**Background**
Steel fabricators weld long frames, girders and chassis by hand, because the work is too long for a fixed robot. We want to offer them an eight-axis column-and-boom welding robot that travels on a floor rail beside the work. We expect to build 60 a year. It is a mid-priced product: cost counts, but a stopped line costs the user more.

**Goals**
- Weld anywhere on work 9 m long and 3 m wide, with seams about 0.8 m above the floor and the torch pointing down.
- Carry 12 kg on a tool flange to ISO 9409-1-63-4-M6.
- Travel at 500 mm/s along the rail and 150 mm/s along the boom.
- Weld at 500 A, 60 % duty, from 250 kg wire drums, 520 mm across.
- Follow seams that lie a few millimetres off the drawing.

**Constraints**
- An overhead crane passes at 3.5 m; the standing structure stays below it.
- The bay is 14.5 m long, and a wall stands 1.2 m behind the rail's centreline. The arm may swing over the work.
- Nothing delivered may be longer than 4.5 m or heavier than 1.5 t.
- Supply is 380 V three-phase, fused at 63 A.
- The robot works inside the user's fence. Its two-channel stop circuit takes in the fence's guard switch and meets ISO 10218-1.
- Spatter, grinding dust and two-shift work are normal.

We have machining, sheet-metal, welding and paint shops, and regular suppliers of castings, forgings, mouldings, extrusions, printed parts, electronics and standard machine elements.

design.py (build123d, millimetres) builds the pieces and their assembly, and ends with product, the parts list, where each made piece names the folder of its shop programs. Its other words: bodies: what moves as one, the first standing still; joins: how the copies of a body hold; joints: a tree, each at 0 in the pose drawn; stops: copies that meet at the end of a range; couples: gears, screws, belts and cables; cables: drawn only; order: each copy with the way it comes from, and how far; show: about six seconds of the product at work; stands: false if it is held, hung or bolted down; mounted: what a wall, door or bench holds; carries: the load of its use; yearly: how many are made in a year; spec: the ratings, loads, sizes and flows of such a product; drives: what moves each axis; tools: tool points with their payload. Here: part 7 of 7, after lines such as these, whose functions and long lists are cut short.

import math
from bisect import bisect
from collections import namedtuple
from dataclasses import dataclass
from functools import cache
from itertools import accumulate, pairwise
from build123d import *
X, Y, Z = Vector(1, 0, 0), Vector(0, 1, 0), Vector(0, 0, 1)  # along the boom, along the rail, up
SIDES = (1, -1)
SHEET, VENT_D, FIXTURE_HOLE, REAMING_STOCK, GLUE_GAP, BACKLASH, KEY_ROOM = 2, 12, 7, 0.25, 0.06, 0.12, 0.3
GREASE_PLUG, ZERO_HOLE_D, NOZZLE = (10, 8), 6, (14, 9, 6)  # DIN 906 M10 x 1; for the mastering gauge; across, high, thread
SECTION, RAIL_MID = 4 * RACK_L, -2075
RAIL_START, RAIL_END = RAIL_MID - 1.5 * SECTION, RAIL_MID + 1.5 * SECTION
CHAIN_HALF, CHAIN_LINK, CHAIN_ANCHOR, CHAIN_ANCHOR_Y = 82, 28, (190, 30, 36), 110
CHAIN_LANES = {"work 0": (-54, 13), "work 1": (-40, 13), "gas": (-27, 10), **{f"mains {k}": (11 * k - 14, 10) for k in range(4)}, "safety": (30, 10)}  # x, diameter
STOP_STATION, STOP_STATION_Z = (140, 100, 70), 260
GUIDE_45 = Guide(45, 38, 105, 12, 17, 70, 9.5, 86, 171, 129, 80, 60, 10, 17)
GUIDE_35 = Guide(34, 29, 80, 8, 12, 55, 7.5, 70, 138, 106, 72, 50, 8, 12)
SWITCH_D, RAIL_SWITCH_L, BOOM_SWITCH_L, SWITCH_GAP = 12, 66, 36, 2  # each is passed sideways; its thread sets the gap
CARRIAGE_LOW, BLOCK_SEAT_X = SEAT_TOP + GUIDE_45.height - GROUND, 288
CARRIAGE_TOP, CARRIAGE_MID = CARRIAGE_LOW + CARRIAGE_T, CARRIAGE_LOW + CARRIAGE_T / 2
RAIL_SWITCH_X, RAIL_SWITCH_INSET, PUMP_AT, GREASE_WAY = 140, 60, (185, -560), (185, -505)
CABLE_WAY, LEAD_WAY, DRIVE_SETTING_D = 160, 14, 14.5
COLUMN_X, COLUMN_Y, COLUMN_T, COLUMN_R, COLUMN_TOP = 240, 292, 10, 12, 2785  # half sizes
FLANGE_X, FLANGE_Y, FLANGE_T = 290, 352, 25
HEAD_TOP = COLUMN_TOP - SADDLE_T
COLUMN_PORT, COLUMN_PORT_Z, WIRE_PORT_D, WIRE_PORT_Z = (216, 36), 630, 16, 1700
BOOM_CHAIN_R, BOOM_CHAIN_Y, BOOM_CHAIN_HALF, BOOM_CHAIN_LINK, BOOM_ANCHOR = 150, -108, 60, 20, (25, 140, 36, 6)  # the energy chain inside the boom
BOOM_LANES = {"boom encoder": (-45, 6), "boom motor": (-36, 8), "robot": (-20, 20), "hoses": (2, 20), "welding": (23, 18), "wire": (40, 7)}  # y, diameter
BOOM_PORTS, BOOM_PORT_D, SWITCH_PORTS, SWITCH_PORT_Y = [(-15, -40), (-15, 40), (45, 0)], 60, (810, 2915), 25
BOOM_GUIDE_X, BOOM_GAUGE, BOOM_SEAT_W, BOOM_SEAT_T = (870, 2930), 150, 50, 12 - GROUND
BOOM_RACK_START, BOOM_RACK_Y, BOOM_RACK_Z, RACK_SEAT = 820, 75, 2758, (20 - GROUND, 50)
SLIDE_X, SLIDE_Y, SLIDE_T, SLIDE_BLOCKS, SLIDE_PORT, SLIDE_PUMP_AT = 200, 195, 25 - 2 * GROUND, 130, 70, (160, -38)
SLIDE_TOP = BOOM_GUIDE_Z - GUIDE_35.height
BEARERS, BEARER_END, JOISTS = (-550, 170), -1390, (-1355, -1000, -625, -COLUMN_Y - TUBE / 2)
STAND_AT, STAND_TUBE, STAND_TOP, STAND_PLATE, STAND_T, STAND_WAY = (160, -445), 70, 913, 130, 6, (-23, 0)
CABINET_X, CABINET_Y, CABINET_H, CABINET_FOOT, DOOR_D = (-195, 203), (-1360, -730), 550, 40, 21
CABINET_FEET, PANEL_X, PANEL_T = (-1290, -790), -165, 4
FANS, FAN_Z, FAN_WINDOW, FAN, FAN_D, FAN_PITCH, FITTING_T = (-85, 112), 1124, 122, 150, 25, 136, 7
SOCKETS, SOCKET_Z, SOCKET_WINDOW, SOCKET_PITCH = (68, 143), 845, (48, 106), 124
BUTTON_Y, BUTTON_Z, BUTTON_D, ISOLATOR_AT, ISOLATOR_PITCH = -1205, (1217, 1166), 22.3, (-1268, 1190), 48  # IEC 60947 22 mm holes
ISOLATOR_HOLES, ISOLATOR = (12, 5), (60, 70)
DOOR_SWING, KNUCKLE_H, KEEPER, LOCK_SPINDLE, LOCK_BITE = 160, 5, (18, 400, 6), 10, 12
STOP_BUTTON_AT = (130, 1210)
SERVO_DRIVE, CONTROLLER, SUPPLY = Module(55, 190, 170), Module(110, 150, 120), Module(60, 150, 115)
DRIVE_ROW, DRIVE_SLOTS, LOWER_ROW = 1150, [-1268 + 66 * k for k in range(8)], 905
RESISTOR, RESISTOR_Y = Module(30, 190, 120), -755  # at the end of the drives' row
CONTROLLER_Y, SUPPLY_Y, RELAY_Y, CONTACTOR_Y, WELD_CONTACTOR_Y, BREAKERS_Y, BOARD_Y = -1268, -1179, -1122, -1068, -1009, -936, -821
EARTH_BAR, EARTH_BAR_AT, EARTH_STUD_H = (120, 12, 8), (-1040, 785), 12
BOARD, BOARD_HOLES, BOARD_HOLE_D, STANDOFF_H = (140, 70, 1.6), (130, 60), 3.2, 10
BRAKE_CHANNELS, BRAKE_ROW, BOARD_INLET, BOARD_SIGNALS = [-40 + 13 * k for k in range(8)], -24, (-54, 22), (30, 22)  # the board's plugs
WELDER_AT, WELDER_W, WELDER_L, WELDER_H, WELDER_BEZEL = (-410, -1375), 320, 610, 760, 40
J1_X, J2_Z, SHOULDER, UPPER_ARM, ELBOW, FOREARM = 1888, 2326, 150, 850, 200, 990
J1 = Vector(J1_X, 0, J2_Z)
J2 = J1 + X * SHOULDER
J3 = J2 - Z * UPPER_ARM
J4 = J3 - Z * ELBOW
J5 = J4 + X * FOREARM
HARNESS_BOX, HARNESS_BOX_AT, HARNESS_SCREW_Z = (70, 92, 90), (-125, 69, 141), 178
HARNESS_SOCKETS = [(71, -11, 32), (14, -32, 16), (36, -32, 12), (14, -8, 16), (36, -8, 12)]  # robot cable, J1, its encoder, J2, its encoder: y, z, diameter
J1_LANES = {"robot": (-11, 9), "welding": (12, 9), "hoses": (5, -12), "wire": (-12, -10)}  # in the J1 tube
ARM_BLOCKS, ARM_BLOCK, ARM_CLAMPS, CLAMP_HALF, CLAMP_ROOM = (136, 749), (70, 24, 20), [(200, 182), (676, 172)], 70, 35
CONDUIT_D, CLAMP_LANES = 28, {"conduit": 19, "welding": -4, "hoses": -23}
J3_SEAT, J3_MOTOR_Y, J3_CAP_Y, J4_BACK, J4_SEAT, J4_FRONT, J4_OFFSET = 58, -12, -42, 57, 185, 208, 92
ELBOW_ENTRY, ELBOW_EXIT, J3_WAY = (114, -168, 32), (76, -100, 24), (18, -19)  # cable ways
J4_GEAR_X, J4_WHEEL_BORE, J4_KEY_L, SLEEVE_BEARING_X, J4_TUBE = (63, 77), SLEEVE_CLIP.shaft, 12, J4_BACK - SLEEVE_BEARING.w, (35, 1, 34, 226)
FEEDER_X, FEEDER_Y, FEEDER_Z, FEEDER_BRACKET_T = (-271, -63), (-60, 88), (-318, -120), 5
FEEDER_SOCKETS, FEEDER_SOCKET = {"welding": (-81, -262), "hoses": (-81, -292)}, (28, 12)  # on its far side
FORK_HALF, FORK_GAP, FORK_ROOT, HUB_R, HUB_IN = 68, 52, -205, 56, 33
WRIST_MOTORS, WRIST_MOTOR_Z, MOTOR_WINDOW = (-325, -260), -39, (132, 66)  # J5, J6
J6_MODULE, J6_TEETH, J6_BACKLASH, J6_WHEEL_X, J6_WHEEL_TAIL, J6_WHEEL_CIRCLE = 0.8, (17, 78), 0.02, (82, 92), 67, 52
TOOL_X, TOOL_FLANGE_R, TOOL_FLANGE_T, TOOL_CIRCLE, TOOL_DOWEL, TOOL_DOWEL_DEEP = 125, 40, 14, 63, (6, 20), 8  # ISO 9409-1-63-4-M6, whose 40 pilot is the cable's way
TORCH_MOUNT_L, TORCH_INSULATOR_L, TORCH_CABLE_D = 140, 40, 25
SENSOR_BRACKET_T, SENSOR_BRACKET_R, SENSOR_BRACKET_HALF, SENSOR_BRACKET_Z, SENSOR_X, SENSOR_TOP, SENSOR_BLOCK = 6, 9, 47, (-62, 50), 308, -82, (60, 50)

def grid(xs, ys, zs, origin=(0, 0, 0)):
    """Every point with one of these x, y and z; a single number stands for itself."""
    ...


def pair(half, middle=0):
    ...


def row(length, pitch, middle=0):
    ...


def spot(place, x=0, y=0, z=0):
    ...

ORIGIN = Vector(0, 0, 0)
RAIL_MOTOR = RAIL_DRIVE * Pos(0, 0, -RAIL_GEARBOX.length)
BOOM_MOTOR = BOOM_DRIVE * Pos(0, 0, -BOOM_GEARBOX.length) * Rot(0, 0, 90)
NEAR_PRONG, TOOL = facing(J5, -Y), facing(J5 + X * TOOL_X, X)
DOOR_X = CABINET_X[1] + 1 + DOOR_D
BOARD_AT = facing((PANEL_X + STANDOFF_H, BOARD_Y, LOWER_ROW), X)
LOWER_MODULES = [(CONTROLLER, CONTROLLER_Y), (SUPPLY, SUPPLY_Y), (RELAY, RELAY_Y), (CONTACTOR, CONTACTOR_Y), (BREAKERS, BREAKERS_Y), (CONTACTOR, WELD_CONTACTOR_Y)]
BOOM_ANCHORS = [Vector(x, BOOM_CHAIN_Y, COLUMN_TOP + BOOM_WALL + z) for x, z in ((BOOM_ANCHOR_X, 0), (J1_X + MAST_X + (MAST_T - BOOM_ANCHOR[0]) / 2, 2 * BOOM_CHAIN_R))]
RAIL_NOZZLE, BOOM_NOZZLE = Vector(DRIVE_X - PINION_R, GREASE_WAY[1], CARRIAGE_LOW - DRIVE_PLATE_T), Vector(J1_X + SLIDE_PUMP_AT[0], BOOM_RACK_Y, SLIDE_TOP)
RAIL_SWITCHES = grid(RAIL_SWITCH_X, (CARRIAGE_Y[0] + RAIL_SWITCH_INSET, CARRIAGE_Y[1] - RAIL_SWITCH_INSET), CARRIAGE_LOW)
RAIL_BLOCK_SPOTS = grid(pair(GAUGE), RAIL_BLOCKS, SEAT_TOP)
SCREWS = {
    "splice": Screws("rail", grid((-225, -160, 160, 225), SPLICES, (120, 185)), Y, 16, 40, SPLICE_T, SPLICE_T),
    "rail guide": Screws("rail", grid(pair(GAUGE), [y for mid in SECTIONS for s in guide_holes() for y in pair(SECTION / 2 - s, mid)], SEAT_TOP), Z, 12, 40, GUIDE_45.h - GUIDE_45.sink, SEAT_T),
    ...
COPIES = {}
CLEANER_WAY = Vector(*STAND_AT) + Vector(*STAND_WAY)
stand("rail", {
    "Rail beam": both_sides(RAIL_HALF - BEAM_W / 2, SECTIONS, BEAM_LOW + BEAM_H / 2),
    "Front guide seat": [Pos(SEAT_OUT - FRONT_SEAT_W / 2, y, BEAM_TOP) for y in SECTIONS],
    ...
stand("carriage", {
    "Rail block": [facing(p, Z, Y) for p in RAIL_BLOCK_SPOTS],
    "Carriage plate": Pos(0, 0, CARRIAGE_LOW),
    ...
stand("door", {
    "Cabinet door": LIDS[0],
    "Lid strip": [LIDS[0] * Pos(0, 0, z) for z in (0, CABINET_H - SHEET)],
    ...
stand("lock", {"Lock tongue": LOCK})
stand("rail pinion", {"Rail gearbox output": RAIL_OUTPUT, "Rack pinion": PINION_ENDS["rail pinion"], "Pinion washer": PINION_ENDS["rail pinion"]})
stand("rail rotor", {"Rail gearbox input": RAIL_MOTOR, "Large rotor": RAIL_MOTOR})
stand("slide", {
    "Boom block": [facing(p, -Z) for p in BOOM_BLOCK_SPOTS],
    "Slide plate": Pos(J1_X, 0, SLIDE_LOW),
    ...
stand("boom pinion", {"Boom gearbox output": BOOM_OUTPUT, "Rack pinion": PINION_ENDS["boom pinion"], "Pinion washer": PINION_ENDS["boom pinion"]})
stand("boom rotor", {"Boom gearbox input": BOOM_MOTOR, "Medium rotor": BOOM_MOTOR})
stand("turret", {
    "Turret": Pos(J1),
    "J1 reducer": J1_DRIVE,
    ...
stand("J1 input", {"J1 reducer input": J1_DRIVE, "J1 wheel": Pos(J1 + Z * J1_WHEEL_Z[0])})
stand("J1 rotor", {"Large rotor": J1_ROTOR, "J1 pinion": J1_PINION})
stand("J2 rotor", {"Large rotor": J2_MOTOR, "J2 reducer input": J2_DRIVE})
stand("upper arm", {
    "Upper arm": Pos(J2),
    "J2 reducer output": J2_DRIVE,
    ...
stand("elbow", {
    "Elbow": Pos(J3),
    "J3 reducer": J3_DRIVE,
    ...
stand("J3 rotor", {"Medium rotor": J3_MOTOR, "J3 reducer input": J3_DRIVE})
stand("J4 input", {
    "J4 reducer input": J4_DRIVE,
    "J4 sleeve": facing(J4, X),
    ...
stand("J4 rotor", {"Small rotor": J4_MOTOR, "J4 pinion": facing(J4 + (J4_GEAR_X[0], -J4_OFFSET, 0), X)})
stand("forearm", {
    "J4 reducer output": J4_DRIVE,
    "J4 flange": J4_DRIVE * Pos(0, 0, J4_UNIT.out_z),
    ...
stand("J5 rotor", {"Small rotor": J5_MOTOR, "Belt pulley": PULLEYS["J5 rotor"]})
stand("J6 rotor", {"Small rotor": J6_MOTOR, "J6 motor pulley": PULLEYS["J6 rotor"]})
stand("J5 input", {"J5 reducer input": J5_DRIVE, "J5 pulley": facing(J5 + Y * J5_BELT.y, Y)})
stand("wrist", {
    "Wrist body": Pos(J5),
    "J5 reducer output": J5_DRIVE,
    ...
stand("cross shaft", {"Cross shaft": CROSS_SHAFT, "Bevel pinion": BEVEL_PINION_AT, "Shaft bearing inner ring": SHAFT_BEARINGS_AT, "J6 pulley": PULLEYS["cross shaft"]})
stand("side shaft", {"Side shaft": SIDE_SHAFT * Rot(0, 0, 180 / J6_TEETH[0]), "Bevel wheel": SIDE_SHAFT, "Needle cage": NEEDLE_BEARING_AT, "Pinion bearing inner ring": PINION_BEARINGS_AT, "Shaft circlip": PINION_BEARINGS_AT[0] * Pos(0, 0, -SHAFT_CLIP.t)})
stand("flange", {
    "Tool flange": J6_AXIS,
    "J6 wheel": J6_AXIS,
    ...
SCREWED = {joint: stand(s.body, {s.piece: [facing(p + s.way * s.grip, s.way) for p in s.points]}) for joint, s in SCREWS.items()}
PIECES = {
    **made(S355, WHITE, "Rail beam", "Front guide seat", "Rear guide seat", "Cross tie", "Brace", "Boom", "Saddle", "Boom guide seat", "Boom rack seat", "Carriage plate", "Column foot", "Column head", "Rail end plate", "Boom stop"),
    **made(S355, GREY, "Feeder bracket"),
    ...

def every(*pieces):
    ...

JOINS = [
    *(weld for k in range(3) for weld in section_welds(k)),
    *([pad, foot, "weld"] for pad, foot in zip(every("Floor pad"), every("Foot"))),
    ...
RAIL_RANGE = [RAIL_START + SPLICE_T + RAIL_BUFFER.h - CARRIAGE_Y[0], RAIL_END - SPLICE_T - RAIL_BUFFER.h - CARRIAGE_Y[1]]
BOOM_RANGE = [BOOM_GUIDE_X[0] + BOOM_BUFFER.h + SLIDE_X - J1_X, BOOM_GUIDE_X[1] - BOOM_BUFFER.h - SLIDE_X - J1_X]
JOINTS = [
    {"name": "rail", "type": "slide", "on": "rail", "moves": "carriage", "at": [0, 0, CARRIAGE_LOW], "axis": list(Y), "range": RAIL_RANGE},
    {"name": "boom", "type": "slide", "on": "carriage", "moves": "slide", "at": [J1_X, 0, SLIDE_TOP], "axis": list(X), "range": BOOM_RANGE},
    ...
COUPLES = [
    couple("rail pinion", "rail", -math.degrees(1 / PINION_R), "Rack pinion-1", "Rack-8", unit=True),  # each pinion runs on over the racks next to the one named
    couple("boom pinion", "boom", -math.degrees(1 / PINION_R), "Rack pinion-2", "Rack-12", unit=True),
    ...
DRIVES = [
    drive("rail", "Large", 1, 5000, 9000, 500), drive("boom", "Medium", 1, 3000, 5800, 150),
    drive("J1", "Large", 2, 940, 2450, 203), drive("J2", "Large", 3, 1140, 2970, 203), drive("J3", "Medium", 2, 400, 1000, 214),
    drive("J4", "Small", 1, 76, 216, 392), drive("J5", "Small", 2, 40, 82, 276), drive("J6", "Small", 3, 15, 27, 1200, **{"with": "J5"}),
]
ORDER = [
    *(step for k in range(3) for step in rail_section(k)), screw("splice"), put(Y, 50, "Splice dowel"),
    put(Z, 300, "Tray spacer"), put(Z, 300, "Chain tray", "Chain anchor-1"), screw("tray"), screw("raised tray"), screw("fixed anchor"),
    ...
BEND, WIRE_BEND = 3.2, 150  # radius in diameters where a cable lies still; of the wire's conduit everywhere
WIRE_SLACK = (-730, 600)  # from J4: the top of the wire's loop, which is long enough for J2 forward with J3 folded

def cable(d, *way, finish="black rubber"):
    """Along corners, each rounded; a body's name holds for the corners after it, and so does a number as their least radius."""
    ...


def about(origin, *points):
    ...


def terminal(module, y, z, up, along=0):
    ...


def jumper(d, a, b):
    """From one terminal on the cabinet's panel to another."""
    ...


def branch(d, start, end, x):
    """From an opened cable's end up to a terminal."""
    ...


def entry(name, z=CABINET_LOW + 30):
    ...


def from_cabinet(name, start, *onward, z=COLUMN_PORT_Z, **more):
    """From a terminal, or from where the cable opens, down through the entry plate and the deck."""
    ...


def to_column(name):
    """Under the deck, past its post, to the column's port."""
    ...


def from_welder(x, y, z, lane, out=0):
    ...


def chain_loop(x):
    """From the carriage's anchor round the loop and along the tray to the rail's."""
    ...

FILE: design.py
def rail_chain(name, *end):
    """Down the column, through the chain, and along the floor out of the rail's end."""
    lane, d = CHAIN_LANES[name]
    loop = chain_loop(lane)
    return [(lane, 0, COLUMN_PORT_Z), (lane, 0, loop[1].Z), *loop, loop[-1] - Y * 115, (lane, RAIL_MID - 400, d / 2), *(end or [(lane, OUTSIDE, d / 2)])]


def boom_loop(y):
    """From the anchor on the boom's floor round the loop to the one on the mast."""
    fixed, moving = (p + (0, y, BOOM_ANCHOR[2] / 2) for p in BOOM_ANCHORS)
    x = moving.X + BOOM_RANGE[1] / 2 + BOOM_CHAIN_R
    return ["carriage", fixed, "slide", BOOM_CHAIN_R, (x, fixed.Y, fixed.Z), (x, moving.Y, moving.Z), moving]


def aloft(name, high=90):
    """Up the column and through its port into the boom."""
    return grid(*RISERS[name], (HEAD_TOP - 100, COLUMN_TOP + high))


def boom_chain(name, down):
    """From the column's port through the boom's chain, to where it hangs over this place on the slide."""
    loop = boom_loop(BOOM_LANES[name][0])
    return [(PORT_LANES[name], -90, COLUMN_PORT_Z), *aloft(name), (500, loop[1].Y, loop[1].Z), *loop, 0, loop[-1] - X * 125, (J1_X + down[0], down[1], COLUMN_TOP + 70)]


def down_the_arm(name, d):
    """Behind the upper arm, through its clamps; it hangs free across J2 and across J3."""
    return ["upper arm", *(J2 + (CLAMP_LANES[name], y + d / 2 + 0.5, along - down) for down, y in ARM_CLAMPS for along in (30, -30)), "elbow"]


def to_feeder(name, x, out, z):
    """From the power source: it twists with J1 on the 0.7 m that it hangs free, and has a slack loop at J2 and at J3."""
    d, lane, socket = BOOM_LANES[name][1], J1_LANES[name], FEEDER_SOCKETS[name]
    return cable(d, *from_welder(x, *out, PORT_LANES[name], 20), *boom_chain(name, lane), "turret", *about(J1, (*lane, z), (3 * lane[0] - 20, 250, z)), *down_the_arm(name, d),
                 *about(J3, (socket[0], 250, socket[1]), (socket[0], FEEDER_Y[1] + FEEDER_SOCKET[1], socket[1])))

def to_wrist(out, y, z):
    """From the conduit's end out of the elbow, round behind the gear cover, and through the J4 tube."""
    x, high, back = ELBOW_EXIT[0] + out[0], ELBOW_EXIT[1] + out[1], 10 + out[0]
    return ["elbow", *about(J3, (ELBOW_ENTRY[0] + out[0], 50, ELBOW_ENTRY[1] + out[1]), (ELBOW_ENTRY[0] + out[0], 18, ELBOW_ENTRY[1] + out[1]), (112 + out[0], 10, -126), (x, 10, high), (x, 70, high), (back, 70, -135), (back, y, z - ELBOW), (J4_TUBE[3], y, z - ELBOW)), "forearm"]


def grease_line(block_at):
    """From the lubricator down through the carriage and under it to a block's inner side."""
    side, across = math.copysign(1, block_at.X), min(block_at.Y, -CABLE_WAY)
    under = [GREASE_WAY, (GREASE_WAY[0], across), *[(side * 250, across), (side * 250, block_at.Y)] * (block_at.Y > across), (block_at.X - side * GUIDE_45.block_w / 2, block_at.Y)]
    return cable(4, "carriage", *((GREASE_WAY[0], y, CARRIAGE_TOP + 18) for y in (PUMP_AT[1] + 35, GREASE_WAY[1])), *((x, y, UNDER_CARRIAGE) for x, y in under), finish="white plastic")


def slide_grease_line(*way):
    """From the lubricator's back, along the slide's top."""
    return cable(4, "slide", *((J1_X + x, y, SLIDE_TOP + 4) for x, y in [(SLIDE_PUMP_AT[0] - 35, way[0][1]), *way]), finish="white plastic")


def on_drive(number, along=0):
    return terminal(SERVO_DRIVE, DRIVE_SLOTS[number - 1], DRIVE_ROW, -1, along)


def on_board(x, y):
    return spot(BOARD_AT, x, y, BOARD[2])


def on_module(k, up, along=0):
    """k: controller, control supply, safety relay, contactor, breakers, welding contactor."""
    return terminal(*LOWER_MODULES[k], LOWER_ROW, up, along)


BUS = [terminal(SERVO_DRIVE, y, DRIVE_ROW, 1) for y in DRIVE_SLOTS]
BRANCHES = [entry(name) for name in ["rail motor", "boom motor"] + ["robot"] * 6]
RAIL_SWITCH_TAILS = [spot(copy.place, z=-RAIL_SWITCH_L - 3) for copy in COPIES["Rail limit switch"]]
BOOM_SWITCH_TAILS = [spot(copy.place, z=-BOOM_SWITCH_L - 2) - X * side * 4 for copy, side in zip(COPIES["Boom limit switch"], SIDES)]
COLUMN_EARTH = SCREWS["earth"].points[0] - Y * SCREWS["earth"].d
RAIL_EARTH, DOOR_EARTH = (spot(copy.place, z=EARTH_STUD_H) for copy in COPIES["Earth stud"])
EARTH_WAYS = grid(PANEL_X + EARTH_BAR[2], row(90, 30, EARTH_BAR_AT[0]), EARTH_BAR_AT[1])
ISOLATOR_IN, ISOLATOR_OUT = grid(DOOR_X - ISOLATOR[1] / 2, pair(12, ISOLATOR_AT[0]), ISOLATOR_AT[1] - ISOLATOR[0] / 2)
UNDER_DECK, ON_CARRIAGE, UNDER_CARRIAGE = 611, CARRIAGE_TOP + 26, CARRIAGE_LOW - 17
DOWN_THE_POST = [(2, JOISTS[2] + 32, UNDER_DECK), (2, JOISTS[2] + 32, ON_CARRIAGE), (100, JOISTS[2] + 32, ON_CARRIAGE)]
OUTSIDE, EARTH, STATION_GLAND = RAIL_START - 150, "green plastic", Vector(0, RAIL_START - STOP_STATION[2] / 2, STOP_STATION_Z - STOP_STATION[1] / 2 - 15)
PORT_LANES = {"welding": -93, "hoses": -72, **{name: x for name, (x, _) in CHAIN_LANES.items()}, "robot": 47, "boom motor": 63, "boom encoder": 72, "limit 2": 80, "limit 3": 86}
RISERS = {"robot": (-26, -40), "hoses": (-4, -40), "welding": (45, -10), "wire": (45, 12), "boom motor": (-22, 30), "boom encoder": (-10, 30), "limit 2": (-15, 44), "limit 3": (-15, 54)}
SOCKET_FACES = [J1 + HARNESS_BOX_AT + (HARNESS_BOX[0] / 2 + 6, y, z) for y, z, _ in HARNESS_SOCKETS]
WIRE_LOOP, CONDUIT_START = boom_loop(BOOM_LANES["wire"][0]), J1 + HARNESS_BOX_AT + Y * HARNESS_BOX[1]
CABLES = [
    *(cable(CHAIN_LINK, *chain_loop(x), finish="black plastic") for x in pair(CHAIN_HALF)),
    *(cable(BOOM_CHAIN_LINK, *boom_loop(y), finish="black plastic") for y in pair(BOOM_CHAIN_HALF)),
    # In the rail's chain: mains, safety cable, work leads, gas
    *(from_cabinet(f"mains {k}", None, *to_column(f"mains {k}"), *rail_chain(f"mains {k}")) for k in range(4)),
    from_cabinet("safety", on_module(2, -1, -8), *to_column("safety"), *rail_chain("safety", (0, STATION_GLAND.Y, 5), STATION_GLAND), finish="yellow rubber"),
    *(cable(13, *from_welder(x, y, 130, PORT_LANES[f"work {k}"], 20), *rail_chain(f"work {k}")) for k, (x, y) in enumerate(((-38, -548), (-52, -561)))),
    cable(CHAIN_LANES["gas"][1], *from_welder(0, -573, 330, PORT_LANES["gas"]), *rail_chain("gas"), finish="blue rubber"),
    # In the boom's chain: robot cable, welding cable, hose package, boom motor and encoder; beside it the boom's limit switches
    from_cabinet("robot", None, *to_column("robot"), *boom_chain("robot", J1_LANES["robot"]), "turret", *grid(J1_X + J1_LANES["robot"][0], (J1_LANES["robot"][1], SOCKET_FACES[0].Y), SOCKET_FACES[0].Z), SOCKET_FACES[0]),
    to_feeder("welding", 45, (-512, 130), 105), to_feeder("hoses", 0, (-531, 130), 85),
    *(from_cabinet(name, start, *to_column(name), *boom_chain(name, (-50, y)), *about(BOOM_MOTOR.position, (218, y + 59, 40), (64, y + 59, 40), (64, *end), (lead, *end)))
      for name, start, y, end, lead in (("boom motor", None, 8, (-110, 0), 37), ("boom encoder", on_drive(2, 10), 18, (-145, 0), 33))),
    *(from_cabinet(name, on_module(0, -1, along), *to_column(name), (PORT_LANES[name], -90, COLUMN_PORT_Z), *aloft(name), (x - 60, RISERS[name][1], COLUMN_TOP + 14), *grid(x, SWITCH_PORT_Y, (COLUMN_TOP + 40, z)), (x, y, z), (x, tail.Y, tail.Z), tail)
      for name, along, x, (y, z), tail in zip(("limit 2", "limit 3"), (2, -6), SWITCH_PORTS, [(190, COLUMN_TOP - 15), (215, SLIDE_TOP + 16)], BOOM_SWITCH_TAILS)),
    # The welding wire's conduit: from the drum's coupling through column and chain, down the J1 axis, and in a free loop to the feeder's inlet
    cable(BOOM_LANES["wire"][1], "carriage", WIRE_BEND, (0, COLUMN_Y - 14, WIRE_PORT_Z), (0, 60, WIRE_PORT_Z), *aloft("wire", 230), (700, WIRE_LOOP[1].Y, WIRE_LOOP[1].Z), *WIRE_LOOP, WIRE_LOOP[-1] - X * 295,
          J1 + (*J1_LANES["wire"], 410), "turret", J1 + (*J1_LANES["wire"], -120), "elbow", *about(J4, (WIRE_SLACK[0], 0, WIRE_SLACK[1]), (WIRE_SLACK[0], 0, 0), (FEEDER_X[0] - FEEDER_SOCKET[1], 0, 0)), finish="white plastic"),
    # On the carriage: rail motor, encoder and limit switches, the power source's mains and interface, torch cleaner
    from_cabinet("rail motor", None, *about(RAIL_MOTOR.position, (-86, -372, 180), (-86, -15.6, 166)), z=UNDER_DECK),
    from_cabinet("rail encoder", on_drive(1, 10), *about(RAIL_MOTOR.position, (-104, -372, 178), (-104, 0, 178), (-104, 0, 220), (-75, 0, 220)), z=UNDER_DECK),
    *(from_cabinet(f"limit {k}", on_module(0, -1, 18 - 8 * k), *DOWN_THE_POST, *((x, y, ON_CARRIAGE) for x, y in [*way, (tail.X, tail.Y)]), tail, z=UNDER_DECK)
      for k, (way, tail) in enumerate(zip([[], [(100, -FLANGE_Y - 40), (FLANGE_X + 6, -FLANGE_Y - 40), (FLANGE_X + 6, RAIL_SWITCHES[1].Y)]], RAIL_SWITCH_TAILS))),
    cable(16, "carriage", on_module(5, -1), (entry("power source").X + 30, WELD_CONTACTOR_Y, on_module(5, -1).Z), entry("power source", on_module(5, -1).Z - 40), entry("power source", COLUMN_PORT_Z),
          (WELDER_AT[0] - 64, -900, COLUMN_PORT_Z), *from_welder(-64, -480, 420, 0)[3:0:-1]),
    from_cabinet("interface", on_module(0, -1, -14), (WELDER_AT[0] + 22, -900, COLUMN_PORT_Z), *from_welder(22, -578, 380, 0)[3:0:-1]),
    from_cabinet("cleaner", on_module(0, 1, -18), (165, -800, COLUMN_PORT_Z), CLEANER_WAY + Z * COLUMN_PORT_Z, CLEANER_WAY + Z * STAND_TOP),
    # Grease lines to every guide block, and to a nozzle at each rack
    *map(grease_line, RAIL_BLOCK_SPOTS),
    cable(4, "carriage", *grid(GREASE_WAY[0], (PUMP_AT[1] + 35, GREASE_WAY[1]), CARRIAGE_TOP + 18), *grid((GREASE_WAY[0], -30), GREASE_WAY[1], UNDER_CARRIAGE), *about(RAIL_NOZZLE, (170, 0, -4), (NOZZLE[0] / 2, 0, -4)), finish="white plastic"),
    *(slide_grease_line((105, side * 25 - 40), (105, side * 95), *[(x, side * 95)] * (x < 0), (x, side * (BOOM_GAUGE - GUIDE_35.block_w / 2))) for x in pair(105) for side in SIDES),
    slide_grease_line((111, 10), (111, BOOM_RACK_Y), (SLIDE_PUMP_AT[0] - NOZZLE[0] / 2, BOOM_RACK_Y)),
    # Earth: rail, column, door, and the mains' own core
    cable(7, "rail", RAIL_EARTH, RAIL_EARTH - Y * 30, (RAIL_EARTH.X, OUTSIDE + 50, 3.5), (RAIL_EARTH.X, OUTSIDE, 3.5), finish=EARTH),
    cable(7, "carriage", EARTH_WAYS[0], entry("earth", EARTH_BAR_AT[1]), entry("earth", COLUMN_PORT_Z), COLUMN_EARTH - Y * 400, COLUMN_EARTH, finish=EARTH),
    cable(5, "carriage", EARTH_WAYS[1], EARTH_WAYS[1] + X * 160, "door", DOOR_EARTH - X * 50, DOOR_EARTH, finish=EARTH),
    cable(7, "carriage", entry("mains 3"), entry("mains 3") + Z * 40, EARTH_WAYS[2] + X * 90, EARTH_WAYS[2], finish=EARTH),
    # In the cabinet
    *(branch(8, start, on_drive(n), 60) for n, start in enumerate(BRANCHES, 1)),
    *(branch(3, start, on_board(x + 3, BRAKE_ROW), 0) for x, start in zip(BRAKE_CHANNELS, BRANCHES)),
    branch(5, entry("robot"), on_module(0, 1, -10), 20),
    *(cable(10, "carriage", entry(f"mains {k}"), entry(f"mains {k}") + Z * 70, "door", *about(ISOLATOR_IN + X * x, (0, 0, -160), ORIGIN)) for k, x in enumerate(row(42, 14))),
    cable(16, "door", ISOLATOR_OUT, ISOLATOR_OUT - Z * 130, "carriage", on_module(4, 1) + X * 110, on_module(4, 1)),
    jumper(10, on_module(4, -1, -14), on_module(3, -1)), jumper(10, on_module(3, 1, 12), BUS[4] - Z * 12), *(jumper(8, a, b) for a, b in zip(BUS, BUS[1:])),
    *(jumper(7, a + Z * 14, b + Z * 14) for a, b in pairwise([*BUS, terminal(RESISTOR, RESISTOR_Y, DRIVE_ROW, 1)])),
    jumper(6, on_module(4, -1, 14), on_module(1, 1, -12)), jumper(5, on_module(1, 1), on_module(0, 1)), jumper(5, on_module(1, -1), on_module(2, -1)),
    jumper(12, on_module(4, -1), on_module(5, 1)), jumper(5, on_module(0, 1, -5), on_board(*BOARD_SIGNALS)),
    *(jumper(5, a, b) for a, b in pairwise([on_module(0, 1, 20), *(on_drive(n, 20) for n in range(1, 9))])),
    # From the safety relay: both contactors' coils, the controller's stop input, cleaner, brake board, and every drive
    *(jumper(4, on_module(2, -1, along), on_module(k, -1, 18)) for k, along in ((3, 18), (5, 12), (0, 6))),
    branch(4, entry("cleaner"), on_module(2, 1, -10), 100), jumper(5, on_module(2, 1, -20), on_board(*BOARD_INLET)),
    *(jumper(5, a, b) for a, b in pairwise([on_module(2, 1, 18), *(on_drive(n, -14) for n in range(1, 9))])),
    # Buttons, fans and panel sockets
    cable(5, "carriage", on_module(2, 1, 8), (STOP_BUTTON_AT[0], RELAY_Y, on_module(2, 1, 8).Z), *about(COPIES["Stop button"][0].place.position, (0, -120, 0), (0, -40, 0))),
    *(cable(4, "carriage", on_module(0, 1, 6 + 6 * k), (140, CONTROLLER_Y, on_module(0, 1, 6 + 6 * k).Z), "door", *about(copy.place.position, (-70, 0, 0), (-30, 0, 0))) for k, copy in enumerate(COPIES["Push button"])),
    *(cable(4, "carriage", on_module(1, 1, 12 + 6 * k), (-10, SUPPLY_Y, on_module(1, 1, 12 + 6 * k).Z), (-10, -1310, 1010), *about(copy.place.position, (0, 30, -100), (0, 30, -FAN_WINDOW / 2 - 1))) for k, copy in enumerate(COPIES["Fan"])),
    *(cable(6, "carriage", start, (x, start.Y, start.Z), (x, CABINET_Y[0] + SHEET + 34, start.Z))
      for start, x in ((on_module(0, -1, -18) + Y * 20, SOCKETS[0]), (on_module(2, -1, -4), SOCKETS[0]), (on_module(2, -1, -15), SOCKETS[1]))),
    # From the harness box: the conduit, then J1 and J2 with their encoders
    cable(CONDUIT_D, "turret", CONDUIT_START, CONDUIT_START + Y * 95, J1 + (90, 250, 165), *down_the_arm("conduit", CONDUIT_D),
          *about(J3, (ELBOW_ENTRY[0] - 6, 205, ELBOW_ENTRY[1]), (ELBOW_ENTRY[0], 50, ELBOW_ENTRY[1])), finish="grey plastic"),
    *(cable(d, "turret", socket, socket + X * 56, *about(J1, *way)) for d, socket, way in zip((10, 6, 10, 6), SOCKET_FACES[1:], (
        [(-26, -85, 60), (-26, -85, 0), (-84.4, -85, 0)], [(-26, 40, -20), (-26, -68, -54), (-89.6, -68, -54)],
        [(-27, -50, 120), (70, -196, 85), (134.4, -196, 85)], [(-28, -60, 108), (72, -250, 66), (139.6, -250, 66)]))),
    # J3 and its encoder, J4, J5, J6
    cable(6, "elbow", *about(J3, (ELBOW_ENTRY[0] + 6, 50, ELBOW_ENTRY[1] + 6), (118, 5, -160), (112, -10, -118), (56, -15, -100), (24, -15, -45.5), (24, -60, -45.5), (0, -113, -47), (0, -120, -37))),
    cable(4, "elbow", *about(J3, (ELBOW_ENTRY[0] + 9, 50, ELBOW_ENTRY[1]), (124, 5, -164), (116, -10, -112), (61, -16, -97), (29.5, -16, -44), (29.5, -60, -44), (22, -128, -47), (6, -146, -44), (0, -153, -32.6))),
    cable(6, *to_wrist((0, 6), 0, 0)[:7], *about(J4, (-36, -30, 55), (-36, 20 - J4_OFFSET, 18))),
    cable(6, *to_wrist((-6, 0), 0, 13), *about(J5, (-500, -12, 22), (WRIST_MOTORS[0] - 8, -22, 24), (WRIST_MOTORS[0], -22, WRIST_MOTOR_Z + 27))),
    cable(6, *to_wrist((0, -6), 6, 11.5), *about(J5, (-500, 16, 18), (WRIST_MOTORS[1] - 60, 22, 6), (WRIST_MOTORS[1] - 19, 18, WRIST_MOTOR_Z + 19))),
    # The torch cable lies free from the J4 tube to the torch mount, and bows out of the open fork as J5 bends, at 75 radius or more; the camera's lead
    cable(TORCH_CABLE_D, "elbow", *about(J4, (FEEDER_X[1] + 40, 0, -3.5), (J4_TUBE[3], 0, -3.5)), "forearm", *about(J5, (-400, 0, 6), (FORK_ROOT, 0, 6)), "flange", J5 + X * J6_WHEEL_X[1], spot(TOOL, z=TORCH_INSULATOR_L)),
    cable(4, "flange", *about(J5, (TOOL_X + 95, 41.5, 0), (TOOL_X + 95, 58, 0), (SENSOR_X - 66, 58, SENSOR_TOP - 12), (SENSOR_X - 46, 58, SENSOR_TOP - 12))),
]

product = {
    "name": "Eight-axis column-and-boom welding robot on a floor rail",
    "yearly": 60,
    "pieces": PIECES,
    "bodies": {body: [c.name for copies in COPIES.values() for c in copies if c.body == body] for body in ["rail"] + [joint["moves"] for joint in JOINTS]},
    "joins": JOINS,
    "joints": JOINTS,
    "stops": [
        *({"joint": "rail", "at": at, "between": ["Carriage plate-1", buffer]} for at, buffer in zip(RAIL_RANGE, every("Rail buffer"))),
        *({"joint": "boom", "at": at, "between": ["Slide plate-1", buffer]} for at, buffer in zip(BOOM_RANGE, every("Boom buffer"))),
        {"joint": "door", "at": DOOR_SWING, "between": ["Door leaf-1", "Frame leaf-1"]},
    ],
    "couples": COUPLES,
    "drives": DRIVES,
    "tools": [{"on": "Tool flange-1", "at": list(TOOL.position), "payload_kg": 12}],
    "cables": CABLES,
    "order": ORDER,
    "show": [
        {"move": {"rail": -1500, "boom": -400, "J1": 25, "J2": -20, "J3": 42, "J4": 20, "J5": 75, "J6": 40}, "seconds": 3},
        {"move": {"rail": -700}, "seconds": 2, "steady": True},
        {"move": {"J1": -25, "J4": -20, "J6": -185}, "seconds": 1.5},
        {"move": {"boom": 0}, "seconds": 2.7, "steady": True},
        {"move": {"rail": 0, "J1": 0, "J2": 0, "J3": 0, "J4": 0, "J5": 0, "J6": 0}, "seconds": 1.5},
    ],
    "carries": [{"on": ["Shelf-1"], "newtons": 2600}],  # a full wire drum
    "stands": False,
    "mounted": every("Floor pad"),  # anchored to the floor on site, inside the user's fence, whose guard switch plugs into the stop station
    "spec": {"grams": 4500000, "volts": 380},
}
